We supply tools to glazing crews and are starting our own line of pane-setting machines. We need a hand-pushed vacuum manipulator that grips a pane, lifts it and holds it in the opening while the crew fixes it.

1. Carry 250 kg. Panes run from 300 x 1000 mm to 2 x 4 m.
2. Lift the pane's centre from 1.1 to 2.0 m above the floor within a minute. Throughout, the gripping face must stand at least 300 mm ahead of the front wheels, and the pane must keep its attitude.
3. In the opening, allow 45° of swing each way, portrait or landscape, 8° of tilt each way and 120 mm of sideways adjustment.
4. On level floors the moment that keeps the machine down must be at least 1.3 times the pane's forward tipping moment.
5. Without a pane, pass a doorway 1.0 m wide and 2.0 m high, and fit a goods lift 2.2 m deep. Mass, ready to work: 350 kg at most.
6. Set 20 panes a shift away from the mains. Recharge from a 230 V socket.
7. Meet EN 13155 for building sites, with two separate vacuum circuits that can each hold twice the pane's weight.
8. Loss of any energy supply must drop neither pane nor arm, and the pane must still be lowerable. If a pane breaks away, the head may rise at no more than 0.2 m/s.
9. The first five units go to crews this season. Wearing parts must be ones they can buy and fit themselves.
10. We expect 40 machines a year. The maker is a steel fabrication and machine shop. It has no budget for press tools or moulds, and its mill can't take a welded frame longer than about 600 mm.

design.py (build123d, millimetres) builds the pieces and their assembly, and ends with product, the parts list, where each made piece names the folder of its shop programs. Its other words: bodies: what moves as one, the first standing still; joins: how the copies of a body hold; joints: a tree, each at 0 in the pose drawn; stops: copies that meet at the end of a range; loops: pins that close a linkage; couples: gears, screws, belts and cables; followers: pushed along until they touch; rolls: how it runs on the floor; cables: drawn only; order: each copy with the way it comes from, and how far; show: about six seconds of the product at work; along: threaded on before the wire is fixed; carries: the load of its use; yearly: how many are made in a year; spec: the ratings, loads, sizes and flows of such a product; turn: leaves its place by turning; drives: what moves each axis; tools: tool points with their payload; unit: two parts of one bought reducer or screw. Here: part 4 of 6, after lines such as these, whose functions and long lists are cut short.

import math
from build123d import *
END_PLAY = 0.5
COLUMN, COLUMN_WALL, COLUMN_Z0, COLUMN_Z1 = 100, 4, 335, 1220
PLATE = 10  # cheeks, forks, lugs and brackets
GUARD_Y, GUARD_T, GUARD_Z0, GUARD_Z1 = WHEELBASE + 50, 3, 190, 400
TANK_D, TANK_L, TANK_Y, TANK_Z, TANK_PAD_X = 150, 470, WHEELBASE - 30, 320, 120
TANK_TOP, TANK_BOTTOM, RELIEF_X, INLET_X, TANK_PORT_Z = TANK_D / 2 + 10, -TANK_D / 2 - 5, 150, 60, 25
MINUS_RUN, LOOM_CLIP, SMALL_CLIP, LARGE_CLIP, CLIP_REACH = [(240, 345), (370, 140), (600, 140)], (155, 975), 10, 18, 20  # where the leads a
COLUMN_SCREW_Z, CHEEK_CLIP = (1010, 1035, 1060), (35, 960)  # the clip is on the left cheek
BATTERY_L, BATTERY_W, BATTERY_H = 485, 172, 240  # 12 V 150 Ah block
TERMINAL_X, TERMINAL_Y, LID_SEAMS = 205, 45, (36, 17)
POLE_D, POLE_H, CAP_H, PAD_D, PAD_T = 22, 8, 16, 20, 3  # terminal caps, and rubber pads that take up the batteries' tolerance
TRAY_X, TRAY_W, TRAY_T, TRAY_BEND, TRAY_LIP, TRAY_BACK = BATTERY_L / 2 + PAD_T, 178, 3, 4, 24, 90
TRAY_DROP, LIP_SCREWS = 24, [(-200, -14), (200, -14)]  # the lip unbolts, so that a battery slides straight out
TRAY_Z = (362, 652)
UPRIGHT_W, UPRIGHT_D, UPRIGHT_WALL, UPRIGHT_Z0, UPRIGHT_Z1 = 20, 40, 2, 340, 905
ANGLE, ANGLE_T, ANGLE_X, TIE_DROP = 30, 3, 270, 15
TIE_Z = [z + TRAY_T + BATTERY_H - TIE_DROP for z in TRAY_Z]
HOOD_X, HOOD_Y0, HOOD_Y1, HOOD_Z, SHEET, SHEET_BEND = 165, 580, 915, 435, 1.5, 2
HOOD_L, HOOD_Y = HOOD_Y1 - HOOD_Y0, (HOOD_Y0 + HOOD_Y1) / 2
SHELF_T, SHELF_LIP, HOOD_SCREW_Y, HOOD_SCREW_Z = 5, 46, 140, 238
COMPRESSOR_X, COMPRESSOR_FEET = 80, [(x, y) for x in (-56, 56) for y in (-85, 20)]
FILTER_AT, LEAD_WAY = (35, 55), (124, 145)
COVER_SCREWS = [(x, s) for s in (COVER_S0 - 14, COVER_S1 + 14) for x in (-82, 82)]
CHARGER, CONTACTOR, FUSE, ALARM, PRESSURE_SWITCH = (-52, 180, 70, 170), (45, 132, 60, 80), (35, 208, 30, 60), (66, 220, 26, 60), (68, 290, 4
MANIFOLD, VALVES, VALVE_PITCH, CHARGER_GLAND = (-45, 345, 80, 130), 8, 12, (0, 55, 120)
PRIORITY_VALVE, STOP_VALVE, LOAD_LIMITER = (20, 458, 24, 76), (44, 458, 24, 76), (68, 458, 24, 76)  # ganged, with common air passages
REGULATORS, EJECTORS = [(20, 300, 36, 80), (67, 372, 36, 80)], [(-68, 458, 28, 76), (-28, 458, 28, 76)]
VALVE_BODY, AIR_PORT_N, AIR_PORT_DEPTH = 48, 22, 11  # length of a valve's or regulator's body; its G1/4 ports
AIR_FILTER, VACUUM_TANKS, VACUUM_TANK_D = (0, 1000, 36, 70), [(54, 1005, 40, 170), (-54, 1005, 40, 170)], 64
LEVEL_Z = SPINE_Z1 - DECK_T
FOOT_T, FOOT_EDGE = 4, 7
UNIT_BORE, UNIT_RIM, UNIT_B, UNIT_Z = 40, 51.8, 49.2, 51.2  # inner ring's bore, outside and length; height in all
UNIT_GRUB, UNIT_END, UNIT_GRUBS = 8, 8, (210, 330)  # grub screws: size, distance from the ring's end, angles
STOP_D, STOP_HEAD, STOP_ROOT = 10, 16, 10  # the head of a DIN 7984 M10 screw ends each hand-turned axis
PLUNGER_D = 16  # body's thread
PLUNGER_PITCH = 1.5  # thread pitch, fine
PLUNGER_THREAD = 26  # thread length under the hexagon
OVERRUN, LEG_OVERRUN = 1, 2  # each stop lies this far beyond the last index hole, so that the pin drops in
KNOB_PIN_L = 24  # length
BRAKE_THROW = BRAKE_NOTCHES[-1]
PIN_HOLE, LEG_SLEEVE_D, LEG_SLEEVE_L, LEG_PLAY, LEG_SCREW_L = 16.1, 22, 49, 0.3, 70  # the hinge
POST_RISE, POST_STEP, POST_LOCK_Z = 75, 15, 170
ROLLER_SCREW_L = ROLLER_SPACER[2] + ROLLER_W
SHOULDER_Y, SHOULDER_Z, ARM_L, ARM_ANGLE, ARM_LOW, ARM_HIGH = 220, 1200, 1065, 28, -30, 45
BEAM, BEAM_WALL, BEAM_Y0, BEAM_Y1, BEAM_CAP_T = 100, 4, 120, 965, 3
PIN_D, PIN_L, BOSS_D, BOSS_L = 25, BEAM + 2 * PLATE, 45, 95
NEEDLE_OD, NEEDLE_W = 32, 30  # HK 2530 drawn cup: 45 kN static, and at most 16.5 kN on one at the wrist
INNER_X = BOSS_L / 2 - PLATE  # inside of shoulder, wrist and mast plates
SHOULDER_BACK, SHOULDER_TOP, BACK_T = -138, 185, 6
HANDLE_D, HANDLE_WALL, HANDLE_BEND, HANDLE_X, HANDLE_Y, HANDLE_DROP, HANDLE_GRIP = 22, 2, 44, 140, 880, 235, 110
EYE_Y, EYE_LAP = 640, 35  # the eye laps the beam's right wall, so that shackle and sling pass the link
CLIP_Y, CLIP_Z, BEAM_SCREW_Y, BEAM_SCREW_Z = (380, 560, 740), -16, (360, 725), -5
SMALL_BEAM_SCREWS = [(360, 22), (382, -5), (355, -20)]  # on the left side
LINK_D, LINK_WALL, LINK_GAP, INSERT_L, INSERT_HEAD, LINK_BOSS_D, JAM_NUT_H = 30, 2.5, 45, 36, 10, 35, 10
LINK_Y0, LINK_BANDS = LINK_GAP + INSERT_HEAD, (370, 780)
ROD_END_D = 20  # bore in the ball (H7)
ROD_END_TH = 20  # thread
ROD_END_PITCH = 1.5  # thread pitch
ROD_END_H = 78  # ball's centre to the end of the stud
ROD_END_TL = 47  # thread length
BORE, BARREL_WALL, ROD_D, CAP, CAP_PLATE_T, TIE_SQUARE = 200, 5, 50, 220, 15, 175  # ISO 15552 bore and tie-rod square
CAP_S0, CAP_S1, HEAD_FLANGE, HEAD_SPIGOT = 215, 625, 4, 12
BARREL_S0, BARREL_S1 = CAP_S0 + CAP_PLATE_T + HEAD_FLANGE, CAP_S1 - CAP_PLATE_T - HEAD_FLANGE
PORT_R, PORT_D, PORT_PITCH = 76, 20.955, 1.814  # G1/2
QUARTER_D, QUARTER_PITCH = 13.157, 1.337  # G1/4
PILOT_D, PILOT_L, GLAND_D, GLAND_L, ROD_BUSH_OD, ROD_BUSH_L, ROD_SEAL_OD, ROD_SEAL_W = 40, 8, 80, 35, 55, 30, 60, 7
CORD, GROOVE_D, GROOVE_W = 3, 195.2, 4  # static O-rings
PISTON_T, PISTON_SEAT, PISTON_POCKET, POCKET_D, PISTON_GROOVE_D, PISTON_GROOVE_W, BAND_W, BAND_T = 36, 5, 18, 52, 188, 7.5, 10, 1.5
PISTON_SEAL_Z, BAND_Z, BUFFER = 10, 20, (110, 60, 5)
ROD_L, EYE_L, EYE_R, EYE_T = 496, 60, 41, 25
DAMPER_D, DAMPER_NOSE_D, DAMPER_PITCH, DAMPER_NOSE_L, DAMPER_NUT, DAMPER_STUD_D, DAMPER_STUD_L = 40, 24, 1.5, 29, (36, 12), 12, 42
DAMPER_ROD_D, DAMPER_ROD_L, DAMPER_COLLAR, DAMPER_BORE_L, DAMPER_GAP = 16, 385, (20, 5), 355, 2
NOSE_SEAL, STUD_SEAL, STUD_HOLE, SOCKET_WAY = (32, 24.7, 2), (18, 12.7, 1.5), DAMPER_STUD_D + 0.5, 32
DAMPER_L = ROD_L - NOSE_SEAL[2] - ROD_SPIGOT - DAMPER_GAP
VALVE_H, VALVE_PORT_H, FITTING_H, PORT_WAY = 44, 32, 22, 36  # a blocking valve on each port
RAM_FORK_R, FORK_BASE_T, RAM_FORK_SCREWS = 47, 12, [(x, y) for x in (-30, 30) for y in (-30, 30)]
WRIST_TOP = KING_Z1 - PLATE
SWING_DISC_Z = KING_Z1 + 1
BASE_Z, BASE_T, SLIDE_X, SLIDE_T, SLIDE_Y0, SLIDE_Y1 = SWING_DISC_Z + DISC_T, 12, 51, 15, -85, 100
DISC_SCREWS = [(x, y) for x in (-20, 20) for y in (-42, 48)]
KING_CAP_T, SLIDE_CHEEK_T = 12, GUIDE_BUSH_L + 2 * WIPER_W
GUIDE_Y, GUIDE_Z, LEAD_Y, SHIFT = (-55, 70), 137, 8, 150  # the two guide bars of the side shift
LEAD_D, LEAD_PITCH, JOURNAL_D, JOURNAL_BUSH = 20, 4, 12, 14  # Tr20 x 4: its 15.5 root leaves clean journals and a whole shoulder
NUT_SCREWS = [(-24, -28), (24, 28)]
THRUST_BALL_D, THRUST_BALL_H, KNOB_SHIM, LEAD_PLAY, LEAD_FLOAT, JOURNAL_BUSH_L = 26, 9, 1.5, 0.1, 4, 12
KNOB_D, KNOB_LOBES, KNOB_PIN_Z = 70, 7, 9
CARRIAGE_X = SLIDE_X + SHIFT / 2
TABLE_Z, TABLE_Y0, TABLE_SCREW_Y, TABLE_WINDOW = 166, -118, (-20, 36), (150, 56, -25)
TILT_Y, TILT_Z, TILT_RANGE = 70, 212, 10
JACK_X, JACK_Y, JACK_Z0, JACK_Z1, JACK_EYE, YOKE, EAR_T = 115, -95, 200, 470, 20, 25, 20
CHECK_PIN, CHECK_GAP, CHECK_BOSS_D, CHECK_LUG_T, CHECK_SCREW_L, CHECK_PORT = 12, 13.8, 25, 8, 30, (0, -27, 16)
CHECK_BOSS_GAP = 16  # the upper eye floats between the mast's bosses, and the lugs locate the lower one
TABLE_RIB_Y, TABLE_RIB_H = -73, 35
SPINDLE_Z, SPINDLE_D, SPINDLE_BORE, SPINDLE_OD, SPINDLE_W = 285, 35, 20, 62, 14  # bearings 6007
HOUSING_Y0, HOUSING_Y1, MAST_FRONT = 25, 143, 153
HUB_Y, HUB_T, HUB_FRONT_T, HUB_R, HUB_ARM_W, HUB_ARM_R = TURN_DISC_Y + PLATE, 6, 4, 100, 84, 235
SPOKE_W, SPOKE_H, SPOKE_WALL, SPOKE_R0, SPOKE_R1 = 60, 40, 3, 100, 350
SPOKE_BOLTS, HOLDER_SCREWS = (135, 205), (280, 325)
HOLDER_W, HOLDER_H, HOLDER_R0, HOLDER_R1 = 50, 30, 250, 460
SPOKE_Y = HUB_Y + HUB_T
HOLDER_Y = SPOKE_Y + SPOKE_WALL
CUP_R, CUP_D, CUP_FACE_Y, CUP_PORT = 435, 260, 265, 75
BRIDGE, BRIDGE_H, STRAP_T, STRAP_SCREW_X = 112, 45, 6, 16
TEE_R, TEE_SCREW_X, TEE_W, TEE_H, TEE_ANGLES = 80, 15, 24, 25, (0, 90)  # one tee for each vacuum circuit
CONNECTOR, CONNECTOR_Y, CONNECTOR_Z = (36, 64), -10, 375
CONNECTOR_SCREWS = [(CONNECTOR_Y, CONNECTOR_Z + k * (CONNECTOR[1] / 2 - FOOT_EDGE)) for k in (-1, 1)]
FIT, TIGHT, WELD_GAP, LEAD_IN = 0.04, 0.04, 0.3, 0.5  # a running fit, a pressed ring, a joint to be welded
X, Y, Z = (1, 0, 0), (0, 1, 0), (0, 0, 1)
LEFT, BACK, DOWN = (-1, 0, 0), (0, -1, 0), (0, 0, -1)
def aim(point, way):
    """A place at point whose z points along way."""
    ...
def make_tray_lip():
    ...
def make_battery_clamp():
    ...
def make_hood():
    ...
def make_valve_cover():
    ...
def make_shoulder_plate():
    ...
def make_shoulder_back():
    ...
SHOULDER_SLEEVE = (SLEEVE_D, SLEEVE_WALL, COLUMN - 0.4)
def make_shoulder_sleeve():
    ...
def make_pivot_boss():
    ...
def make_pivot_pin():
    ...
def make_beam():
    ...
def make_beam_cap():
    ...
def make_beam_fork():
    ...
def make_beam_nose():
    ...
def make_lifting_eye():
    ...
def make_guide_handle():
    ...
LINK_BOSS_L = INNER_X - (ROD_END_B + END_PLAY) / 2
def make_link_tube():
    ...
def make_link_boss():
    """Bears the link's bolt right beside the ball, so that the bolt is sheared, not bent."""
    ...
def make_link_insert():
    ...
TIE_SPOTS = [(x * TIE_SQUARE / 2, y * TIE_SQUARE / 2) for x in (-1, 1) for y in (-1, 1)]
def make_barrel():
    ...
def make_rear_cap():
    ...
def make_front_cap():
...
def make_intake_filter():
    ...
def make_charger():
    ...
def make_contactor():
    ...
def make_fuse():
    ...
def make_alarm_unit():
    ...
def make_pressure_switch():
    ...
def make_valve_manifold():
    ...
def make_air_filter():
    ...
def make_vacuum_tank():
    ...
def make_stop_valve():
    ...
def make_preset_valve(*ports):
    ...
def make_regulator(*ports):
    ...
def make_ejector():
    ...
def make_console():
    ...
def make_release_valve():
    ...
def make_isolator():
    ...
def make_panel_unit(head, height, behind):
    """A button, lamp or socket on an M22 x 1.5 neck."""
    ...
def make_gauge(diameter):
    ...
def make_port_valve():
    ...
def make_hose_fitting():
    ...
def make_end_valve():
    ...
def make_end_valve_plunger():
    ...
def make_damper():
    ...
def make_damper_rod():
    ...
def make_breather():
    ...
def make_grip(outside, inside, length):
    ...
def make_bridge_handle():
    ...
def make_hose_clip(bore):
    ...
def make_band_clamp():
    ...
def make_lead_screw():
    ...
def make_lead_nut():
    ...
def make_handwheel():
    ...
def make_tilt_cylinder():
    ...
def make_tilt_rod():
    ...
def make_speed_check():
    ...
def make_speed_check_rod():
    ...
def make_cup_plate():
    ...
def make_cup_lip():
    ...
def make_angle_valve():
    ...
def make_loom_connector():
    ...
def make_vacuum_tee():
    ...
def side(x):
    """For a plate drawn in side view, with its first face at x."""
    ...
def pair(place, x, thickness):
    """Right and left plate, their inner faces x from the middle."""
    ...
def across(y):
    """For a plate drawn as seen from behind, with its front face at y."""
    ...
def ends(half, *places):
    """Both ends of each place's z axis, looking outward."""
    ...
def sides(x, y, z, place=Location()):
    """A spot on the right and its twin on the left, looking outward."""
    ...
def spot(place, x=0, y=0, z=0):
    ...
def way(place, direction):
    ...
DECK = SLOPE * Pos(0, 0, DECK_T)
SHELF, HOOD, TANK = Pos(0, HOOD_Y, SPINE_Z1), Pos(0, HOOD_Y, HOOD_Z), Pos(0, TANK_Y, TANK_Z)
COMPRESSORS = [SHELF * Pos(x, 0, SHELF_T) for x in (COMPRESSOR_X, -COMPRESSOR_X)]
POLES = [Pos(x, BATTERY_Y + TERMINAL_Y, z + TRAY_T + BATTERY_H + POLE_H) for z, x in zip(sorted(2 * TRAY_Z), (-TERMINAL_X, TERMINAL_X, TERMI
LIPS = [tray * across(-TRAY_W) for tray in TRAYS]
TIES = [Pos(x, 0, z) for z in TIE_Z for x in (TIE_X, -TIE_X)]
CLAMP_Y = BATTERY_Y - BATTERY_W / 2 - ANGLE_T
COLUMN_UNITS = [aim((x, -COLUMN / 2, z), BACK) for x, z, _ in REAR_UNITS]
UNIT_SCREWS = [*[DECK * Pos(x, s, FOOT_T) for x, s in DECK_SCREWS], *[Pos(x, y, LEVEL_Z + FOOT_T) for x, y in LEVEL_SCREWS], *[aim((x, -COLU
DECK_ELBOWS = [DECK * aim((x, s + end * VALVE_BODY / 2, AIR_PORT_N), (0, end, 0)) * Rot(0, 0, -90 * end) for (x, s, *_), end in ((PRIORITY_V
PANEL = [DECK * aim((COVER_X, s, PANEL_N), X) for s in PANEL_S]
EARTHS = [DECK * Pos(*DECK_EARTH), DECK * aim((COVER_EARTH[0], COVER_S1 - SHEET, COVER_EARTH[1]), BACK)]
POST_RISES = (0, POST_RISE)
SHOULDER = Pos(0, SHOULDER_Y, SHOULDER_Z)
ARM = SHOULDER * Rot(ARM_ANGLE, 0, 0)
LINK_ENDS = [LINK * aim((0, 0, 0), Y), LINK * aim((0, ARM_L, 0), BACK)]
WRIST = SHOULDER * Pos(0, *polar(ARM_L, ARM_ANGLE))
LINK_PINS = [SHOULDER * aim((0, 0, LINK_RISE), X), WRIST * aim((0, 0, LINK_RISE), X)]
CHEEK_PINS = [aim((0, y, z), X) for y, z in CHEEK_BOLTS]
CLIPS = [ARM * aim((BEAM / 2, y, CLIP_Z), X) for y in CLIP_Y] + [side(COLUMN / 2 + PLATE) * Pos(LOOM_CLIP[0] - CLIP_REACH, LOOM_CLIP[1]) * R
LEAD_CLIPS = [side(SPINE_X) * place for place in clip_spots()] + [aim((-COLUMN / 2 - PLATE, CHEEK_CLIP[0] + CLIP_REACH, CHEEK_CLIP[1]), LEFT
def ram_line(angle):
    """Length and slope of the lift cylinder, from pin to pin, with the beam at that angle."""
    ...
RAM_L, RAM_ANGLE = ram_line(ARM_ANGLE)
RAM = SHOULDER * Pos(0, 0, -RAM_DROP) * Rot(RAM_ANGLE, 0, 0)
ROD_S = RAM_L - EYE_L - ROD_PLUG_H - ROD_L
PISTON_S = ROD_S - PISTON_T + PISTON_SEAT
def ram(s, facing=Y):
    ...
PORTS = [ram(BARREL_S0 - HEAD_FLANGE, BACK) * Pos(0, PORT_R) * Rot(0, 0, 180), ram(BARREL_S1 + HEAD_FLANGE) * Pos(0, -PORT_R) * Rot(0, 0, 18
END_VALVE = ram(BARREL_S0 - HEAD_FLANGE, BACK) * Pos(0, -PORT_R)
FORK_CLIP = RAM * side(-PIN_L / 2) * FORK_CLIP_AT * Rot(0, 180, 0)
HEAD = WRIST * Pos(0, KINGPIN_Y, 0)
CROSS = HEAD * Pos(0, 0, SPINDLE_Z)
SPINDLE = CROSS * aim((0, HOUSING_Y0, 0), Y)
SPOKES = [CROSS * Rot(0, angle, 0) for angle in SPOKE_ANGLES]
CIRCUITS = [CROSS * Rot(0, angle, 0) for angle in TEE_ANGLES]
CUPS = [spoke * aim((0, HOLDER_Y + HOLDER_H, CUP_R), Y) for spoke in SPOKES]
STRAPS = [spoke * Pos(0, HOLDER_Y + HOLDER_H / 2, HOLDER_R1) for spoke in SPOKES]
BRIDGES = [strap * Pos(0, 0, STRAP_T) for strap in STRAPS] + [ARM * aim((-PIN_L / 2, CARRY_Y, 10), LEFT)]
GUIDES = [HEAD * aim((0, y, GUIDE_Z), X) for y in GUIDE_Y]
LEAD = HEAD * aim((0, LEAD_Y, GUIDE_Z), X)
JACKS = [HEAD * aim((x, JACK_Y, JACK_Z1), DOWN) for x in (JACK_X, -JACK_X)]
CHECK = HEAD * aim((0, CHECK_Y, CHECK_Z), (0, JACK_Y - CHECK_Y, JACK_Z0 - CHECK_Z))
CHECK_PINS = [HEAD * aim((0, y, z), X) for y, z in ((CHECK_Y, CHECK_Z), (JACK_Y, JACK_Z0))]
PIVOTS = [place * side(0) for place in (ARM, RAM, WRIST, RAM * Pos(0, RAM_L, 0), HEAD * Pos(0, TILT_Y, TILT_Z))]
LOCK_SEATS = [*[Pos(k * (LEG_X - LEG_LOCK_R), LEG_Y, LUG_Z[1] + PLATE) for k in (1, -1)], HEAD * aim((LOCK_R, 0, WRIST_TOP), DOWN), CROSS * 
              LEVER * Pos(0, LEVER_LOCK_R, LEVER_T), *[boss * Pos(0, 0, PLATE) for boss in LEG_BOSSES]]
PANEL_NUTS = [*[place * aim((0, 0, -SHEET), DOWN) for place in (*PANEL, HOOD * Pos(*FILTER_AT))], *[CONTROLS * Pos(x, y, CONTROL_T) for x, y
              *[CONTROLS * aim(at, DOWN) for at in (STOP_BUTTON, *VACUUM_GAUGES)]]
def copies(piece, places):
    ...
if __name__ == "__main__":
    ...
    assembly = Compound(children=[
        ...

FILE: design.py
        *copies(make_pole_cap(), POLES[:3]),  # Pole cap
        POLES[3] * make_pole_cap(40),  # Main fuse-1
        *copies(make_rubber_pad(), [place for z in TRAY_Z for place in sides(TRAY_X, -(COLUMN + UPRIGHT_D) / 2, z + BATTERY_H / 2)]),  # Battery pad
        *copies(make_tray_lip(), LIPS),  # Tray lip
        *copies(make_button_screw(6, 16), [lip * Pos(u, v, TRAY_T) for lip in LIPS for u, v in LIP_SCREWS]),  # Lip screw
        *copies(make_nut(6, nylon=True), [lip * aim((u, v, -TRAY_T), DOWN) for lip in LIPS for u, v in LIP_SCREWS]),  # Lip nut
        *copies(make_battery_clamp(), [aim((0, CLAMP_Y, z + TIE_DROP + ANGLE_T), LEFT) for z in TIE_Z]),  # Battery clamp
        *copies(make_rod(8, 200), [tie * across(CLAMP_Y - 11) for tie in TIES]),  # Clamp rod
        *copies(make_nut(8, nylon=True), [tie * place for place in (across(CLAMP_Y), aim((0, -COLUMN / 2, 0), Y)) for tie in TIES]),  # Clamp nut
        TANK * make_receiver(),  # Air receiver-1
        TANK * Pos(RELIEF_X, 0, TANK_TOP) * make_relief_valve(),  # Relief valve-1
        TANK * aim((-RELIEF_X, 0, TANK_BOTTOM), DOWN) * Rot(0, 0, 180) * make_angle_valve(),  # Drain valve-1
        *copies(make_hex_bolt(10, 16), [aim((x, GUARD_Y + GUARD_T, TANK_Z), Y) for x in (TANK_PAD_X, -TANK_PAD_X)]),  # Receiver screw
        *copies(make_compressor(), COMPRESSORS),  # Compressor
        SHELF * Pos(*LEAD_WAY) * make_grommet(),  # Grommet-1
        *copies(make_cap_screw(6, 14), [place * Pos(x, y, 8) for place in COMPRESSORS for x, y in COMPRESSOR_FEET]),  # Compressor screw
        HOOD * make_hood(),  # Hood-1
        HOOD * Pos(*FILTER_AT) * make_intake_filter(),  # Intake filter-1
        *copies(make_button_screw(6, 8), [place for k in (-1, 1) for place in sides(HOOD_X, HOOD_Y + k * HOOD_SCREW_Y, HOOD_SCREW_Z)]),  # Hood screw
        DECK * Pos(*CHARGER[:2]) * make_charger(),  # Charger-1
        DECK * Pos(*CONTACTOR[:2]) * make_contactor(),  # Contactor-1
        DECK * Pos(*FUSE[:2]) * make_fuse(),  # Control fuse-1
        DECK * Pos(*ALARM[:2]) * make_alarm_unit(),  # Alarm unit-1
        DECK * Pos(*PRESSURE_SWITCH[:2]) * make_pressure_switch(),  # Pressure switch-1
        DECK * Pos(*MANIFOLD[:2]) * make_valve_manifold(),  # Valve manifold-1
        DECK * Pos(*CHARGER[:2]) * Pos(*CHARGER_GLAND) * make_cable_gland(),  # Cable gland-1
        DECK * make_cable_entry(),  # Cable entry-1
        DECK * Pos(*STOP_VALVE[:2]) * make_stop_valve(),  # Stop valve-1
        DECK * Pos(*PRIORITY_VALVE[:2]) * make_preset_valve(-1),  # Priority valve-1
        DECK * Pos(*LOAD_LIMITER[:2]) * make_preset_valve(),  # Load limiter-1
        Pos(*AIR_FILTER[:2], LEVEL_Z) * make_air_filter(),  # Air filter-1
        *copies(make_vacuum_tank(), [Pos(*unit[:2], LEVEL_Z) for unit in VACUUM_TANKS]),  # Vacuum tank
        DECK * Pos(*REGULATORS[0][:2]) * make_regulator(-1, 1),  # Lift regulator-1
        DECK * Pos(*REGULATORS[1][:2]) * make_regulator(),  # Empty regulator-1
        *copies(make_ejector(), [DECK * Pos(*unit[:2]) for unit in EJECTORS]),  # Vacuum ejector
        COLUMN_UNITS[0] * make_console(),  # Balance regulator-1
        COLUMN_UNITS[1] * make_isolator(),  # Isolator-1
        COLUMN_UNITS[2] * make_release_valve(),  # Release button-1
        COLUMN_UNITS[3] * make_release_valve(),  # Lowering valve-1
        *copies(make_cap_screw(4, 8), UNIT_SCREWS),  # Unit screw
        *copies(make_button_screw(4, 6), [aim((0, -COLUMN / 2, z), BACK) for z in COLUMN_SCREW_Z]),  # Column screw
        DECK * make_valve_cover(),  # Valve cover-1
        *copies(make_button_screw(4, 6), [DECK * Pos(x, s, SHEET) for x, s in COVER_SCREWS]),  # Cover screw
        *copies(make_ring_terminal(), EARTHS),  # Earth terminal
        EARTHS[0] * Pos(0, 0, 2) * make_button_screw(4, 6),  # Earth screw-1
        EARTHS[1] * aim((0, 0, -SHEET), DOWN) * make_button_screw(4, 10),  # Earth bolt-1
        EARTHS[1] * Pos(0, 0, 2) * make_nut(4, nylon=True),  # Earth nut-1
        PANEL[0] * make_gauge(63),  # Pressure gauge-1
        PANEL[1] * make_panel_unit(28, 14, 28),  # Alarm lamp-1
        PANEL[2] * make_panel_unit(28, 10, 28),  # Charging socket-1
        *copies(make_nut(22, 27, 5), PANEL_NUTS),  # Panel nut

        *copies(make_shoulder_plate(), pair(SHOULDER, INNER_X, PLATE)),  # Shoulder plate
        SHOULDER * aim((0, SHOULDER_BACK, SHOULDER_TOP), Y) * make_shoulder_back(),  # Shoulder back-1
        *copies(make_shoulder_sleeve(), [place * Pos(0, 0, -SHOULDER_SLEEVE[2] / 2) for place in CHEEK_PINS]),  # Shoulder sleeve
        *copies(make_hex_bolt(16, 140), [place * Pos(0, 0, COLUMN / 2 + PLATE) for place in CHEEK_PINS]),  # Shoulder bolt
        *copies(make_nut(16, nylon=True), [place * aim((0, 0, -COLUMN / 2 - PLATE), DOWN) for place in CHEEK_PINS]),  # Shoulder nut
        *copies(make_pivot_boss(), PIVOTS[:4]),  # Pivot boss
        PIVOTS[4] * make_pivot_boss(),  # Tilt boss-1
        *copies(make_ring(NEEDLE_OD, PIN_D, NEEDLE_W), ends(BOSS_L / 2 - NEEDLE_W, *PIVOTS)),  # Needle bearing
        *copies(make_pivot_pin(), PIVOTS),  # Pivot pin
        ARM * aim((0, BEAM_Y0, 0), Y) * make_beam(),  # Beam-1
        *copies(make_beam_cap(), [ARM * across(BEAM_Y0), ARM * aim((0, BEAM_Y1, 0), Y)]),  # Beam cap
        *copies(make_beam_fork(), pair(ARM, BEAM / 2, PLATE)),  # Beam fork
        *copies(make_beam_nose(), pair(ARM, BEAM / 2, PLATE)),  # Beam nose
        ARM * Pos(0, EYE_Y, BEAM / 2) * side(BEAM / 2) * make_lifting_eye(),  # Lifting eye-1
        *copies(make_button_screw(6, 8), [ARM * aim((-BEAM / 2, y, BEAM_SCREW_Z), LEFT) for y in BEAM_SCREW_Y]),  # Beam screw
        *copies(make_button_screw(4, 6), [ARM * aim((-BEAM / 2, y, z), LEFT) for y, z in SMALL_BEAM_SCREWS]),  # Small beam screw
        *copies(make_guide_handle(), [ARM * Pos(0, HANDLE_Y, 0) * Rot(0, 0, turn) * Pos(PIN_L / 2, 0, 0) for turn in (0, 180)]),  # Guide handle
        *copies(make_grip(HANDLE_D + 8, HANDLE_D, HANDLE_GRIP), [ARM * Pos(x, HANDLE_Y, -HANDLE_DROP) for x in (HANDLE_X, -HANDLE_X)]),  # Guide grip
        *copies(make_hose_clip(LARGE_CLIP), [*CLIPS, FORK_CLIP]),  # Hose clip
        *copies(make_hose_clip(SMALL_CLIP), LEAD_CLIPS),  # Lead clip
        *copies(make_button_screw(4, 6), [clip * Pos(0, 0, 2) for clip in (*CLIPS, *LEAD_CLIPS, FORK_CLIP)]),  # Clip screw
        LINK_ENDS[0] * Pos(0, 0, LINK_Y0) * make_link_tube(),  # Link tube-1
        *copies(make_band_clamp(), [LINK_ENDS[0] * Pos(0, 0, y) for y in LINK_BANDS]),  # Band clamp
        *copies(make_link_insert(), [end * Pos(0, 0, LINK_GAP) for end in LINK_ENDS]),  # Link insert
        *copies(make_nut(ROD_END_TH, height=JAM_NUT_H), [end * Pos(0, 0, LINK_GAP - JAM_NUT_H) for end in LINK_ENDS]),  # Jam nut
        *copies(make_rod_end_body(), [end * Rot(180, 0, 90) for end in LINK_ENDS]),  # Rod end
        *copies(make_rod_end_ball(), [end * Rot(180, 0, 90) for end in LINK_ENDS]),  # Rod end ball
        *copies(make_link_boss(), ends(INNER_X - LINK_BOSS_L, *LINK_PINS)),  # Link boss
        *copies(make_hex_bolt(ROD_END_D, 130), [place * Pos(0, 0, BOSS_L / 2) for place in LINK_PINS]),  # Link bolt
        *copies(make_nut(ROD_END_D, nylon=True), [place * aim((0, 0, -BOSS_L / 2), DOWN) for place in LINK_PINS]),  # Link nut

        *copies(make_cylinder_fork(), pair(RAM, BEAM / 2, PLATE)),  # Cylinder fork
        ram(CAP_S0 - FORK_BASE_T) * make_fork_base(),  # Fork base-1
        *copies(make_cap_screw(10, 25), [ram(CAP_S0 - FORK_BASE_T, BACK) * Pos(x, y) for x, y in RAM_FORK_SCREWS]),  # Fork screw
        ram(CAP_S0) * make_rear_cap(),  # Rear cap-1
        ram(BARREL_S0 - HEAD_FLANGE) * make_rear_head(),  # Rear head-1
        ram(BARREL_S0) * make_barrel(),  # Barrel-1
        ram(BARREL_S1 + HEAD_FLANGE, BACK) * make_front_head(),  # Front head-1

        ram(CAP_S1 - CAP_PLATE_T) * make_front_cap(),  # Front cap-1
        *copies(make_o_ring(195, CORD), [ram(BARREL_S0 + HEAD_SPIGOT / 2), ram(BARREL_S1 - HEAD_SPIGOT / 2)]),  # Head seal
        *copies(make_ring(*BUFFER), [ram(BARREL_S0 + HEAD_SPIGOT), ram(BARREL_S1 - HEAD_SPIGOT, BACK)]),  # End buffer
        ram(BARREL_S1 + HEAD_FLANGE + GLAND_L - ROD_SEAL_W, BACK) * make_ring(ROD_BUSH_OD + TIGHT, ROD_D + 0.06, ROD_BUSH_L),  # Rod bush-1
        ram(BARREL_S1 + HEAD_FLANGE + GLAND_L, BACK) * make_shaft_seal(ROD_D - FIT, ROD_SEAL_OD, ROD_SEAL_W),  # Rod seal-1
        *copies(make_rod(16, CAP_S1 - CAP_S0 + 35), [ram(CAP_S1 + 17.5) * Pos(x, y) for x, y in TIE_SPOTS]),  # Tie rod
        *copies(make_nut(16), [place * Pos(x, y) for place in (ram(CAP_S0, BACK), ram(CAP_S1)) for x, y in TIE_SPOTS]),  # Tie nut
        *copies(make_port_valve(), PORTS),  # Blocking valve
        *copies(make_hose_fitting(), [PORTS[0] * Pos(0, 0, VALVE_H), *DECK_ELBOWS]),  # Hose fitting
        END_VALVE * make_end_valve(),  # End valve-1
        END_VALVE * make_end_valve_plunger(),  # End valve plunger-1
        PORTS[1] * Pos(0, 0, VALVE_H) * make_breather(),  # Breather-1
        ram(PISTON_S) * make_piston(),  # Piston-1
        ram(PISTON_S + PISTON_SEAL_Z) * make_lip_seal(),  # Piston seal-1
        ram(PISTON_S + BAND_Z) * make_ring(BORE - 2 * FIT, BORE - 2 * (FIT + BAND_T), BAND_W),  # Guide band-1
        ram(ROD_S) * make_ring(*NOSE_SEAL),  # Bonded seal-1
        ram(ROD_S + NOSE_SEAL[2]) * make_damper(),  # Damper-1
        ram(PISTON_S + PISTON_POCKET, BACK) * make_nut(DAMPER_NOSE_D, *DAMPER_NUT),  # Piston nut-1
        ram(BARREL_S0 + HEAD_SPIGOT) * make_ring(*STUD_SEAL),  # Damper seal-1
        ram(BARREL_S0 + HEAD_SPIGOT + STUD_SEAL[2]) * make_damper_rod(),  # Damper rod-1
        ram(BARREL_S0 - HEAD_FLANGE - PILOT_L, BACK) * make_nut(DAMPER_STUD_D, nylon=True),  # Damper nut-1
        ram(ROD_S) * make_piston_rod(),  # Piston rod-1
        ram(ROD_S + ROD_L) * make_rod_plug(),  # Rod plug-1
        RAM * Pos(0, RAM_L, 0) * side(-EYE_T / 2) * make_rod_eye(),  # Rod eye-1

        *copies(make_wrist_plate(), pair(WRIST, INNER_X, PLATE)),  # Wrist plate
        HEAD * Pos(0, 0, WRIST_TOP) * make_wrist_deck(),  # Wrist deck-1
        HEAD * make_wrist_floor(),  # Wrist floor-1
        WRIST * across(-32) * Pos(0, 58) * make_wrist_web(),  # Wrist web-1
        HEAD * make_kingpin_boss(),  # Kingpin boss-1
        HEAD * make_kingpin(),  # Kingpin-1
        HEAD * Pos(0, 0, KING_LOW) * make_ring(35, 25, END_PLAY),  # Kingpin shim-1
        HEAD * Pos(0, 0, KING_LOW - KING_CAP_T) * make_kingpin_cap(),  # Kingpin cap-1
        HEAD * aim((0, 0, KING_LOW - KING_CAP_T), DOWN) * make_hex_bolt(16, 40),  # Kingpin screw-1
        HEAD * Pos(0, 0, SWING_DISC_Z) * make_swing_disc(),  # Swing disc-1
        HEAD * Pos(0, 0, BASE_Z) * make_swing_base(),  # Swing base-1
        *copies(make_cap_screw(6, 18), [HEAD * Pos(x, y, BASE_Z + BASE_T) for x, y in DISC_SCREWS]),  # Disc screw
        *copies(make_slide_cheek(), pair(HEAD, SLIDE_X - SLIDE_CHEEK_T, SLIDE_CHEEK_T)),  # Slide cheek
        HEAD * Pos(0, LEAD_Y, BASE_Z + BASE_T) * make_lead_nut(),  # Lead nut-1
        *copies(make_cap_screw(6, 20), [HEAD * Pos(x, y, BASE_Z + BASE_T + 10) for x, y in NUT_SCREWS]),  # Lead nut screw
        LEAD * make_lead_screw(),  # Lead screw-1
        *copies(make_thrust_bearing(), [LEAD * Pos(0, 0, x) for x in THRUST_X]),  # Thrust bearing
        LEAD * Pos(0, 0, KNOB_X - KNOB_SHIM) * make_ring(18, JOURNAL_D, KNOB_SHIM),  # Handwheel shim-1
        LEAD * Pos(0, 0, KNOB_X) * make_handwheel(),  # Handwheel-1
        LEAD * aim((0, KNOB_PIN_L / 2, KNOB_X + KNOB_PIN_Z), Y) * make_knob_pin(),  # Handwheel pin-1
        *copies(make_ring(JOURNAL_BUSH + TIGHT, JOURNAL_D, JOURNAL_BUSH_L), ends(CARRIAGE_X + (SLIDE_T - JOURNAL_BUSH_L) / 2, LEAD)),  # Journal bush
        *copies(make_guide_bar(), GUIDES),  # Guide bar
        *copies(make_carriage_end(), pair(HEAD, CARRIAGE_X, SLIDE_T)),  # Carriage end
        HEAD * Pos(0, 0, TABLE_Z) * make_carriage_table(),  # Carriage table-1
        *copies(make_cap_screw(8, 25), [HEAD * Pos(x, y, TABLE_Z + PLATE) for x, y in TABLE_SCREWS]),  # Table screw
        *copies(make_tilt_lug(), pair(HEAD * Pos(0, TILT_Y, TILT_Z), BEAM / 2, PLATE)),  # Tilt lug
        *copies(make_cylinder_ear(), pair(HEAD * Pos(0, JACK_Y, JACK_Z0), YOKE_L / 2 - EAR_T, EAR_T)),  # Cylinder ear
        HEAD * across(TABLE_RIB_Y + PLATE) * Pos(0, TABLE_Z + PLATE + TABLE_RIB_H / 2) * make_table_rib(),  # Table rib-1
        *copies(make_check_lug(), pair(HEAD * Pos(0, JACK_Y, JACK_Z0), CHECK_GAP / 2, CHECK_LUG_T)),  # Check lug
        *copies(make_mast_plate(), pair(HEAD, INNER_X, PLATE)),  # Mast plate
        HEAD * aim((0, JACK_Y, JACK_Z1), X) * make_tilt_yoke(),  # Tilt yoke-1
        HEAD * aim((BOSS_L / 2, CONNECTOR_Y, CONNECTOR_Z), X) * make_loom_connector(),  # Loom connector-1
        *copies(make_cap_screw(4, 10), [HEAD * aim((BOSS_L / 2 + FOOT_T, y, z), X) for y, z in CONNECTOR_SCREWS]),  # Connector screw
        *copies(make_tilt_cylinder(), JACKS),  # Tilt cylinder
        *copies(make_tilt_rod(), JACKS),  # Tilt rod
        *copies(make_shoulder_screw(JACK_EYE), [place for z in (JACK_Z1, JACK_Z0) for place in sides(YOKE_L / 2 + JACK_EYE, JACK_Y, z, HEAD)]),  # Eye screw
        *copies(make_check_boss(), ends(CHECK_BOSS_GAP / 2, CHECK_PINS[0])),  # Check boss
        CHECK * make_speed_check(),  # Speed check-1
        CHECK * make_speed_check_rod(),  # Speed check rod-1
        CHECK_PINS[0] * Pos(0, 0, BOSS_L / 2) * make_hex_bolt(CHECK_PIN, 110),  # Check bolt-1
        CHECK_PINS[0] * aim((0, 0, -BOSS_L / 2), DOWN) * make_nut(CHECK_PIN, nylon=True),  # Check bolt nut-1
        CHECK_PINS[1] * Pos(0, 0, CHECK_GAP / 2 + CHECK_LUG_T) * make_shoulder_screw(CHECK_SCREW_L, CHECK_PIN),  # Check screw-1
        CHECK_PINS[1] * aim((0, 0, CHECK_GAP / 2 + CHECK_LUG_T - CHECK_SCREW_L), DOWN) * make_nut(10, nylon=True),  # Check screw nut-1
        SPINDLE * make_spindle_housing(),  # Spindle housing-1
        CROSS * across(MAST_FRONT) * make_lock_lug(),  # Lock lug-1
        *copies(make_ring(SPINDLE_OD, 45.1, SPINDLE_W), [SPINDLE, SPINDLE * Pos(0, 0, HOUSING_L - SPINDLE_W)]),  # Spindle bearing outer ring
        *copies(make_ring(45, SPINDLE_D, SPINDLE_W), [SPINDLE, SPINDLE * Pos(0, 0, HOUSING_L - SPINDLE_W)]),  # Spindle bearing inner ring
        SPINDLE * Pos(0, 0, SPINDLE_W) * make_spindle_spacer(),  # Spindle spacer-1
        SPINDLE * make_spindle(),  # Spindle-1
        SPINDLE * Rot(180, 0, 0) * make_locknut(),  # Spindle nut-1
        CROSS * across(HUB_Y) * make_turn_disc(),  # Turn disc-1
        CROSS * across(SPOKE_Y) * make_hub_plate(),  # Hub plate-1
        *copies(make_cap_screw(10, 16), [CROSS * aim((x, SPOKE_Y, z), Y) for x, z in FLANGE_SCREWS]),  # Flange screw
        *copies(make_vacuum_tee(), [circuit * aim((0, SPOKE_Y, TEE_R), Y) for circuit in CIRCUITS]),  # Vacuum tee
        *copies(make_cap_screw(5, 30), [CROSS * aim((x, SPOKE_Y + TEE_H, z), Y) for x, z in TEE_SCREWS]),  # Tee screw
        CROSS * across(SPOKE_Y + SPOKE_H + HUB_FRONT_T) * make_hub_front(),  # Hub front-1
        *copies(make_cup_arm(), [spoke * Pos(0, SPOKE_Y + SPOKE_H / 2, SPOKE_R0) for spoke in SPOKES]),  # Cup arm
        *copies(make_arm_sleeve(), [spoke * aim((0, SPOKE_Y, r), Y) for spoke in SPOKES for r in SPOKE_BOLTS]),  # Arm sleeve
        *copies(make_hex_bolt(10, 65), [spoke * aim((0, HUB_Y, r), BACK) for spoke in SPOKES for r in SPOKE_BOLTS]),  # Arm bolt
        *copies(make_nut(10, nylon=True), [spoke * aim((0, SPOKE_Y + SPOKE_H + HUB_FRONT_T, r), Y) for spoke in SPOKES for r in SPOKE_BOLTS]),  # Arm nut
        *copies(make_cup_holder(), [spoke * Pos(0, HOLDER_Y + HOLDER_H / 2, HOLDER_R0) for spoke in SPOKES]),  # Cup holder
        *copies(make_button_screw(8, 25), [spoke * aim((0, SPOKE_Y, r), BACK) for spoke in SPOKES for r in HOLDER_SCREWS]),  # Holder screw
        *copies(make_handle_strap(), STRAPS),  # Handle strap
        *copies(make_button_screw(6, 16), [strap * Pos(x, 0, STRAP_T) for strap in STRAPS for x in (-STRAP_SCREW_X, STRAP_SCREW_X)]),  # Strap screw
        *copies(make_bridge_handle(), BRIDGES),  # Bridge handle
        *copies(make_cap_screw(6, 16), [place * Pos(x, 0, 10) for place in BRIDGES for x in (-BRIDGE / 2, BRIDGE / 2)]),  # Handle screw
        *copies(make_cup_plate(), CUPS),  # Cup plate
        *copies(make_cup_lip(), CUPS),  # Cup lip
        *copies(make_angle_valve(), [cup * aim((CUP_PORT, 0, 24), DOWN) for cup in CUPS]),  # Cup valve
        *copies(make_nut(16, nylon=True), [cup * aim((0, 0, -HOLDER_H), DOWN) for cup in CUPS]),  # Cup nut
    ])


# ---------------------------------------------------------------- product

VIOLET, MAGENTA, ZINC, ALUMINIUM, BLACK = "#7650b4 paint", "#e04b93 paint", "zinc steel", "aluminium", "black plastic"
S355, S235, ALLOY, SHAFTING = "structural steel S355", "mild steel S235", "aluminium 6061-T6", "hardened shaft steel"


def made(names, material, finish):
    return {name: {"folder": name.lower().replace(" ", "_"), "material": material, "finish": finish} for name in names.split(", ")}


def bought(name, material, finish, grams, *threads):
    return {"bought": name, "material": material, "finish": finish, "grams": grams, **({"threads": list(threads)} if threads else {})}


def thread(male, d, pitch, start, end):
    points = [[0, 0, p] if isinstance(p, (int, float)) else list(p) for p in (start, end)]
    return {"male": male, "d": d, "pitch": pitch, "from": points[0], "to": points[1]}


def air_port(end):
    return thread(False, QUARTER_D, QUARTER_PITCH, *[(0, end * y, AIR_PORT_N) for y in (VALVE_BODY / 2, VALVE_BODY / 2 - AIR_PORT_DEPTH)])


def some(piece, *numbers):
    return [f"{piece}-{n}" for n in numbers]


def each(pieces, last=1, first=1):
    """Copies first to last of each of the pieces named."""
    return [name for piece in pieces.split(", ") for name in some(piece, *range(first, last + 1))]


def joined(how, first, others):
    return [[first, other, how] for other in others]


def put(names, direction=None, travel=0):
    step = {"put": [names] if isinstance(names, str) else names}
    return {**step, "from": list(direction), "travel": travel} if direction else step


def outward(names, travel):
    """The right one from the right, the left one from the left."""
    return [put(names[0::2], X, travel), put(names[1::2], LEFT, travel)]


def group(name, steps, direction, travel):
    return [{"group": name, "steps": steps}, put("@" + name, direction, travel)]


def needles(pivot):
    return outward(some("Needle bearing", 2 * pivot - 1, 2 * pivot), 40)


def shaft_ends(first, last):
    return [*outward(each("End washer", last, first), 30), *outward(each("End screw", last, first), 40)]


def pin_parts(pivot):
    return [f"Pivot pin-{pivot}", *each("Thrust washer, End washer, End screw", 2 * pivot, 2 * pivot - 1)]


def boss_parts(pivot):
    return ["Tilt boss-1" if pivot == 5 else f"Pivot boss-{pivot}", *each("Needle bearing", 2 * pivot, 2 * pivot - 1)]


def pinned(pivot, direction):
    return [put(some("Thrust washer", 2 * pivot - 1, 2 * pivot), direction, 250), put(f"Pivot pin-{pivot}", X, 130), *shaft_ends(2 * pivot - 1, 2 * pivot)]


def lock(number):
    """A plunger goes in with its lock nut already on it."""
    seat = LOCK_SEATS[number - 1]
    return group(LOCK_NAMES[number - 1], [put(each("Plunger body, Plunger pin", number, number)), put(f"Plunger nut-{number}", way(seat, DOWN), 40)], way(seat, Z), 30)


def taper(number):
    return [f"Taper bearing outer ring-{number}", f"Taper bearing inner ring-{number}"]


def hinge(name, on, moves, place, axis, limits=None, **more):
    return {"name": name, "type": "hinge", "on": on, "moves": moves, "at": spot(place), "axis": list(axis), **({"range": list(limits)} if limits else {}), **more}


def slide(name, on, moves, place, axis, limits, **more):
    return {**hinge(name, on, moves, place, axis, limits, **more), "type": "slide"}


def stops(joint, limits, first, second):
    return [{"joint": joint, "at": at, "between": [first, second]} for at in limits]


ALONG_ARM, UP_DECK = way(ARM, Y), way(DECK, Z)
RAM_OUT, RAM_IN = way(RAM, Y), way(RAM, BACK)
LIFT = (ARM_LOW - ARM_ANGLE, ARM_HIGH - ARM_ANGLE)
RAM_LOW, RAM_HIGH = ram_line(ARM_LOW), ram_line(ARM_HIGH)
STROKE = (RAM_LOW[0] - RAM_L, RAM_HIGH[0] - RAM_L)
WHEEL_NAMES = ("front right wheel", "front left wheel", "rear right wheel", "rear left wheel")
LOCK_NAMES = ("right leg lock", "left leg lock", "swing lock", "turn lock", "brake lock", "right post lock", "left post lock")
BRAKE_RANGE, LEG_RANGE = (-BRAKE_THROW - OVERRUN, OVERRUN), (-90 - LEG_OVERRUN, LEG_OVERRUN)
POST_RANGES = [(-rise - OVERRUN, POST_RISE - rise + OVERRUN) for rise in POST_RISES]
WHEEL_UNIT = "wheel 250 x 50, rubber on a cast aluminium centre, two sealed ball bearings 6205, 500 kg"
CUP_UNIT = "vacuum cup 260 mm, aluminium plate with NBR lip, ball swivel and M16 stem, G1/4 port"
TILT_UNIT = "compact air cylinder 80 x 60 with rear eye, rod end and two cross-piloted check valves, 3300 N pull at 7 bar"
CHECK_UNIT = "hydraulic speed check 40 x 60 with two eyes, 15 kN, flow-regulated to 12 mm/s each way, with a stop valve that its spring shuts and 4 bar open"
DAMPER_UNIT = "hydraulic damper 40 x 310, 15 kN, flow-regulated to 25 mm/s each way, nose M24x1.5, ends M12"
END_VALVE_UNIT = "3/2 end-of-stroke valve G1/4 for a cylinder head, sealed plunger, spring return, push-in ports 4"
LEAD_UNIT = "stainless lead screw Tr20 x 4 with bronze block nut, ends machined to 12"
PLUNGER_UNIT = "index plunger M16x1.5, pin 10, travel 8, with rest position"
TAPER_UNIT, ROD_END_UNIT = "taper roller bearing 30208, 40 x 80 x 19.75", "rod end M20 x 1.5, male, right-hand, bore 20, 42.5 kN"
SPINDLE_UNIT = "sealed ball bearing 6007-2RS C3, 35 x 62 x 14"
STEERING_UNIT = "self-aligning ball bearing unit in a two-bolt cast flange, 40 bore, with the sizes of UCFL208"
NECK, G14 = thread(True, 22, 1.5, 0, -14), (QUARTER_D, QUARTER_PITCH)

pieces = {
    **made("Column, Column foot, Column cheek, Bulkhead, Spine side, Cross member, Axle plate, Hinge lug, Leg stop, Column cap", S355, VIOLET),
    **made("Top deck, Bottom deck, Spine rib, Spine lug, Brake sector, Compressor shelf, Battery tray, Tray lip, Rack upright, Rack brace, Battery clamp, Hood, Valve cover", S235, VIOLET),
    **made("Steering post, Steering shaft, Wheel spacer, Leg, Leg sleeve, Leg quadrant, Leg guide, Leg boss, Leg post, Tank guard", S355, VIOLET),
    **made("Steering disc, Stem hub, Stem plate, Stem sleeve, Handlebar, Control plate, Guide handle, Beam cap", S235, MAGENTA),
    **made("End washer, Brake spacer, Roller spacer, Spindle spacer, Handle strap", S235, ZINC),
    **made("Front axle, Rear axle, Brake shaft, Brake shoe, Brake lever, Kingpin cap, Swing disc, Rod plug", S355, ZINC),
    **made("Shoulder plate, Shoulder back, Shoulder sleeve, Pivot boss, Beam, Beam fork, Beam nose, Lifting eye, Link tube, Link insert, Link boss", S355, MAGENTA),
    **made("Cylinder fork, Fork base, Rod eye, Wrist plate, Wrist deck, Wrist floor, Wrist web, Kingpin boss", S355, MAGENTA),
    **made("Pivot pin", SHAFTING, "ground steel"),
    **made("Guide bar", SHAFTING, "chrome"),
    **made("Piston rod", S355, "blackened steel"),
    **made("Barrel, Rear cap, Front cap, Rear head, Front head, Piston, Cup holder", ALLOY, ALUMINIUM),
    **made("Kingpin, Swing base, Slide cheek, Carriage end, Carriage table, Tilt lug, Mast plate, Tilt yoke, Spindle housing, Lock lug", S355, VIOLET),
    **made("Cylinder ear, Table rib, Check lug, Check boss, Spindle, Turn disc, Hub plate, Hub front, Cup arm, Arm sleeve", S355, VIOLET),
    "Tilt boss": {"folder": "pivot_boss", "material": S355, "finish": VIOLET},
    # Screws without a lock nut are set with medium threadlocker.
    **{name: {"bought": size, "finish": ZINC} for size, names in {
        "ISO4762 M4x8": "Unit screw", "ISO4762 M4x10": "Connector screw", "ISO4762 M5x30": "Tee screw", "ISO4762 M6x14": "Compressor screw", "ISO4762 M6x16": "Handle screw",
        "ISO4762 M6x18": "Disc screw", "ISO4762 M6x20": "Lead nut screw", "ISO4762 M8x25": "Table screw", "ISO4762 M10x16": "Flange screw", "ISO4762 M10x25": "End screw, Fork screw",
        "ISO7380 M4x6": "Cover screw, Clip screw, Earth screw, Column screw, Small beam screw", "ISO7380 M4x10": "Earth bolt", "ISO7380 M6x8": "Hood screw, Beam screw",
        "ISO7380 M6x16": "Strap screw, Lip screw", "ISO7380 M8x25": "Holder screw", "ISO4017 M10x16": "Receiver screw", "ISO4017 M10x65": "Arm bolt", "ISO4017 M10x90": "Stem bolt",
        "ISO4017 M16x40": "Kingpin screw", "ISO10511 M4": "Earth nut", "ISO7040 M6": "Lip nut", "ISO7040 M8": "Clamp nut", "ISO7040 M10": "Stem nut, Arm nut, Check screw nut",
        "ISO7040 M12": "Leg nut, Damper nut, Check bolt nut", "ISO4035 M24x1.5": "Piston nut",
        "ISO7040 M16": "Shoulder nut, Cup nut", "ISO7040 M20": "Link nut", "ISO4032 M16": "Tie nut", "ISO4035 M20x1.5": "Jam nut", "ISO4035 M16x1.5": "Plunger nut",
        "ISO4017 M14x30": "Bearing bolt", "ISO4026 M6x16": "Axle screw", "ISO4026 M8x8": "Bearing screw", "ROD M8x200": "Clamp rod", "ROD M16x445": "Tie rod",
    }.items() for name in names.split(", ")},
    "Link bolt": bought("hexagon bolt ISO 4014 M20x130, 8.8, plain shank", "steel", ZINC, 380, thread(True, 20, 2.5, -78, -130)),
    "Shoulder bolt": bought("hexagon bolt ISO 4014 M16x140, 8.8, plain shank", "steel", ZINC, 245, thread(True, 16, 2, -96, -140)),
    "Check bolt": bought("hexagon bolt ISO 4014 M12x110, 8.8, plain shank", "steel", ZINC, 112, thread(True, CHECK_PIN, 1.75, -80, -110)),
    "Check screw": bought("shoulder screw ISO 7379 12 x 30, M10", "steel", ZINC, 52, thread(True, 10, 1.5, -CHECK_SCREW_L, -CHECK_SCREW_L - 16)),
    "Stop screw": bought("low head socket screw DIN 7984 M10x12", "steel", ZINC, 14, thread(True, STOP_D, 1.5, 0, -12)),
    "Cross pin": bought("slotted spring pin ISO 8752 8 x 40, heavy duty, 42.76 kN", "spring steel", "oiled spring steel", 8.9),
    "Handwheel pin": bought("slotted spring pin ISO 8752 4 x 24, heavy duty, 11.24 kN", "spring steel", "oiled spring steel", 1.4),
    "Kingpin shim": bought("shim ring DIN 988 25 x 35 x 0.5, its thickness picked for no end play", "steel", "steel", 2),
    "Leg screw": bought("shoulder screw ISO 7379 16 x 70, M12", "steel", ZINC, 158, thread(True, 12, 1.75, -LEG_SCREW_L, -LEG_SCREW_L - 18)),
    "Roller screw": bought("shoulder screw ISO 7379 16 x 40, M12", "steel", ZINC, 111, thread(True, 12, 1.75, -ROLLER_SCREW_L, -ROLLER_SCREW_L - 18)),
    "Eye screw": bought("shoulder screw ISO 7379 16 x 20, M12", "steel", ZINC, 80, thread(True, 12, 1.75, -JACK_EYE, -JACK_EYE - 18)),
    "Panel nut": bought("panel lock nut M22x1.5", "brass", "nickel", 10, thread(False, 22, 1.5, 0, 5)),
    "Spindle nut": bought("bearing locknut KM7 M35x1.5, self-locking", "steel", ZINC, 70, thread(False, SPINDLE_D, SPINDLE_PITCH, 0, 9)),
    "Thrust washer": bought("bronze thrust washer 25 x 38 x 2", "phosphor bronze", "bronze", 11),
    "Needle bearing": bought("drawn cup needle bearing HK2530-2RS, 25 x 32 x 30", "bearing steel 100Cr6", "ground steel", 47),
    "Thrust bearing": bought("stainless thrust ball bearing S51101, 12 x 26 x 9, packed with waterproof grease", "stainless steel 420", "stainless steel", 22),
    "Handwheel shim": bought("shim rings DIN 988 12 x 18, a pack of 1.5, picked for 0.1 of end play", "stainless steel", "stainless steel", 2),
    "Steering bearing housing": bought(STEERING_UNIT, "cast iron", "dark grey paint", 1320),
    "Steering bearing ring": bought(STEERING_UNIT, "bearing steel 100Cr6", "ground steel", 280,
                                    *[thread(False, UNIT_GRUB, 1.25, spot(a), spot(b)) for a, b in zip(grub_spots(UNIT_RIM / 2), grub_spots(UNIT_BORE / 2))]),
    "Steering bush": bought("flanged plain bush 35 x 39 x 16, steel, bronze and PTFE", "bronze", "bronze", 37),
    "Guide bush": bought("solid bronze bush 30 x 38 x 12 with graphite plugs", "bronze", "bronze", 40),
    "Wiper": bought("wiper seal 30 x 38 x 4, metal case", "rubber NBR", "black rubber", 4),
    "Journal bush": bought("wrapped composite bush 12 x 14 x 12", "bronze", "bronze", 4),
    "Rod bush": bought("wrapped plain bush 50 x 55 x 30, steel, bronze and PTFE", "bronze", "bronze", 90),
    "Taper bearing outer ring": bought(TAPER_UNIT, "bearing steel 100Cr6", "ground steel", 139),
    "Taper bearing inner ring": bought(TAPER_UNIT, "bearing steel 100Cr6", "ground steel", 281),
    "Spindle bearing outer ring": bought(SPINDLE_UNIT, "bearing steel 100Cr6", "ground steel", 100),
    "Spindle bearing inner ring": bought(SPINDLE_UNIT, "bearing steel 100Cr6", "ground steel", 55),
    "Shaft seal": bought("shaft seal DIN 3760 55 x 80 x 8", "rubber NBR", "black rubber", 35),
    "Rod seal": bought("rod seal and wiper 50 x 60 x 7, metal case", "rubber NBR", "black rubber", 12),
    "Head seal": bought("ORING 195x3", "rubber NBR", "black rubber", 5),
    "Piston seal": bought("low-friction pneumatic piston seal 200 x 188 x 7, two lips, greased", "rubber NBR", "black rubber", 16),
    "Guide band": {**bought("piston guide band 10 x 1.5, split, for a 200 bore", "PTFE", "brown plastic", 25), "flexible": True},
    "End buffer": bought("buffer ring 110 x 60 x 5, 80 Shore A", "rubber NBR", "black rubber", 40),
    "Bonded seal": bought("bonded seal M24", "steel", ZINC, 4),
    "Damper seal": bought("bonded seal M12", "steel", ZINC, 1.5),
    "Damper": bought(DAMPER_UNIT, "steel", ZINC, 2150, thread(True, DAMPER_NOSE_D, DAMPER_PITCH, -NOSE_SEAL[2], -DAMPER_NOSE_L),
                     thread(True, DAMPER_STUD_D, 1.75, DAMPER_L + DAMPER_GAP, DAMPER_L + DAMPER_STUD_L)),
    "Damper rod": bought(DAMPER_UNIT, "steel", "chrome", 700, thread(True, DAMPER_STUD_D, 1.75, -DAMPER_STUD_L / 2, -DAMPER_STUD_L)),
    "End valve": bought(END_VALVE_UNIT, "brass", "nickel", 80, thread(True, *G14, 0, -13)),
    "End valve plunger": bought(END_VALVE_UNIT, "stainless steel", "stainless steel", 5),
    "Rod end": bought(ROD_END_UNIT, "steel", ZINC, 246.3, thread(True, ROD_END_TH, ROD_END_PITCH, -ROD_END_H, ROD_END_TL - ROD_END_H)),
    "Rod end ball": bought(ROD_END_UNIT, "bearing steel 100Cr6", "chrome", 93.7),
    "Plunger body": bought(PLUNGER_UNIT, "steel", ZINC, 38, thread(True, PLUNGER_D, PLUNGER_PITCH, -1, -PLUNGER_THREAD)),
    "Plunger pin": bought(PLUNGER_UNIT, "steel", "black", 38),
    "Wheel centre": bought(WHEEL_UNIT, "aluminium", ALUMINIUM, 2600),
    "Tyre": bought(WHEEL_UNIT, "rubber NR", "#55565a rubber", 1100),
    "Roller": bought("nylon roller 90 x 30, plain bore 16, 250 kg", "PA6", "#3c3c40 plastic", 200),
    "Battery": bought("sealed lead battery 12 V 150 Ah, 485 x 172 x 240, M8 terminals", "ABS", BLACK, 45000,
                      *[thread(False, 8, 1.25, (x, TERMINAL_Y, BATTERY_H + POLE_H), (x, TERMINAL_Y, BATTERY_H + POLE_H - 12)) for x in (-TERMINAL_X, TERMINAL_X)]),
    "Pole cap": bought("battery terminal bolt M8 with lug and insulating cap", "PA6", BLACK, 25, thread(True, 8, 1.25, 0, -10)),
    "Main fuse": bought("terminal fuse 58 V 50 A for an M8 battery pole, with insulating cap", "PA6", BLACK, 70, thread(True, 8, 1.25, 0, -10)),
    "Battery pad": {"bought": "FOOT 20x3", "finish": "black rubber"},
    "Earth terminal": bought("ring terminal M4 with serrated washer", "brass", "nickel", 2),
    "Air receiver": bought("air receiver 7 l, 11 bar, 150 x 470", "steel", VIOLET, 5500, thread(False, *G14, (RELIEF_X, 0, TANK_TOP), (RELIEF_X, 0, TANK_TOP - 12)),
                           thread(False, *G14, (-RELIEF_X, 0, TANK_BOTTOM), (-RELIEF_X, 0, TANK_BOTTOM + 12)),
                           *[thread(False, 10, 1.5, (x, GUARD_Y - TANK_Y, 0), (x, GUARD_Y - TANK_Y - 18, 0)) for x in (-TANK_PAD_X, TANK_PAD_X)]),
    "Relief valve": bought("safety relief valve G1/4, 9 bar", "brass", "brass", 60, thread(True, *G14, 0, -10)),
    "Compressor": bought("oil-free piston compressor 24 V 360 W, 8 bar, 40 l/min, with check valve and rubber-mounted foot", "aluminium", ALUMINIUM, 6500),
    "Grommet": bought("cable grommet for a 16 hole in 5 plate, bore 10", "rubber EPDM", "black rubber", 2),
    "Spine plug": bought("hole plug 30 mm, domed head 35, panel to 4", "PA6", "chrome", 5),
    "Cable entry": bought("split cable entry frame 96 x 120 with slit grommets and foot, IP65", "PA6", BLACK, 150),
    "Cable gland": bought("watertight nylon gland M16x1.5 for a 7 mm lead, without locknut", "PA6", BLACK, 8, thread(True, 16, 1.5, 0, -8)),
    "Intake filter": bought("intake filter and silencer 120 mm, M22x1.5 neck", "PA6", "#d9cdf0 plastic", 220, NECK),
    "Charger": bought("potted battery charger IP67, 230 V to 24 V 15 A, 360 W, with mains fuse 4 A and output fuse 20 A", "aluminium", ALUMINIUM, 1500,
                      thread(False, 16, 1.5, CHARGER_GLAND, (*CHARGER_GLAND[:2], CHARGER_GLAND[2] - 10))),
    "Contactor": bought("sealed DC contactor 24 V 80 A, with booted studs and covered terminal block", "PA6", BLACK, 380),
    "Control fuse": bought("splashproof fuse holder with blade fuse 32 V 5 A", "PA6", BLACK, 50),
    "Alarm unit": bought("sealed alarm module 24 V with battery monitor, 90 dB sounder and 9 V back-up cell", "PA6", BLACK, 130),
    "Pressure switch": bought("pressure switch 24 V, on at 7 bar, off at 8 bar", "brass", "brass", 160),
    "Valve manifold": bought("pneumatic valve manifold, eight air-piloted valves: lift selector, low-air lock and detented grip latch with signal contacts, grip interlock, load sensor, "
                             "tilt, two 3/2 vacuum valves that vent their lines", "aluminium", "#c9b98a paint", 1400),
    "Stop valve": bought("3/2 shut-off and dump solenoid valve G1/4, normally shut, 24 V 3 W, with a live through port", "aluminium", "#c9b98a paint", 240),
    "Priority valve": bought("pressure sequence valve G1/4 with non-return, opens above 6 bar", "aluminium", "#c9b98a paint", 170, air_port(-1)),
    "Load limiter": bought("preset pilot regulator, set to 5.2 bar and sealed", "aluminium", "#c9b98a paint", 170),
    "Release button": bought("3/2 push-button valve with guard ring, spring return, push-in ports 4", "aluminium", "#8d9094 paint", 110),
    "Lowering valve": bought("2/2 push-button valve with guard ring, spring return and a 1.2 mm exhaust throttle, push-in port 6", "aluminium", "#8d9094 paint", 110),
    "Vacuum tank": bought("vacuum reservoir 0.4 l with foot, push-in port 6", "aluminium", VIOLET, 260),
    "Vacuum gauge": bought("panel vacuum gauge 40, -1 to 0 bar, red below -0.78, M22x1.5 neck", "stainless steel", "stainless steel", 70, NECK),
    "Air filter": bought("air filter with condensate trap, shut-off and foot bracket, G1/4", "aluminium", ALUMINIUM, 290),
    "Lift regulator": bought("pilot-operated relieving precision regulator G1/4, 0.1 to 8 bar", "aluminium", "#c9b98a paint", 380, air_port(-1), air_port(1)),
    "Empty regulator": bought("preset pilot regulator G1/4 with lock nut, 0.1 to 4 bar", "aluminium", "#c9b98a paint", 380),
    "Vacuum ejector": bought("vacuum ejector with air saving, check valve, filter and vacuum switch 24 V, -90 kPa, 35 l/min", "aluminium", ALUMINIUM, 240),
    "Balance regulator": bought("hand-set pilot regulator G1/8, 0 to 7 bar, with gauge 40", "aluminium", "#8d9094 paint", 500),
    "Isolator": bought("battery isolator switch 24 V 100 A", "PA6", BLACK, 160),
    "Pressure gauge": bought("panel pressure gauge 63, 0 to 10 bar, M22x1.5 neck", "stainless steel", "stainless steel", 140, NECK),
    "Alarm lamp": bought("signal lamp with buzzer 22 mm, 24 V 0.5 W", "PC", "#d8c9a0 plastic", 25, NECK),
    "Charging socket": bought("sealed charging inlet 22 mm, IP67, 230 V 10 A, three poles, with moulded lead and cap", "PA6", "#c9c9cc plastic", 25, NECK),
    "Stop button": bought("emergency stop button 22 mm, 40 mm head, 2 NC, 24 V 6 A", "PA6", "#c0281e plastic", 55, NECK),
    "Hand valve": bought("panel hand valve 5/3, spring-centred, middle vented, push-in ports 4, M22x1.5 neck", "aluminium", ALUMINIUM, 190, thread(True, 22, 1.5, 0, 13)),
    "Blocking valve": bought("2/2 blocking valve G1/2, shut both ways by its spring, opened by pilot air, with outflow throttle and sense port", "brass", "nickel", 260,
                             thread(True, PORT_D, PORT_PITCH, 0, -13), thread(False, *G14, VALVE_H, VALVE_H - 11)),
    "Hose fitting": bought("swivel push-in elbow G1/4 for 10 hose", "brass", "nickel", 30, thread(True, *G14, 0, -7)),
    "Breather": bought("breather silencer G1/4", "brass", "nickel", 20, thread(True, *G14, 0, -9)),
    "Handlebar grip": bought("closed handle grip 32 x 220", "rubber", "black rubber", 110),
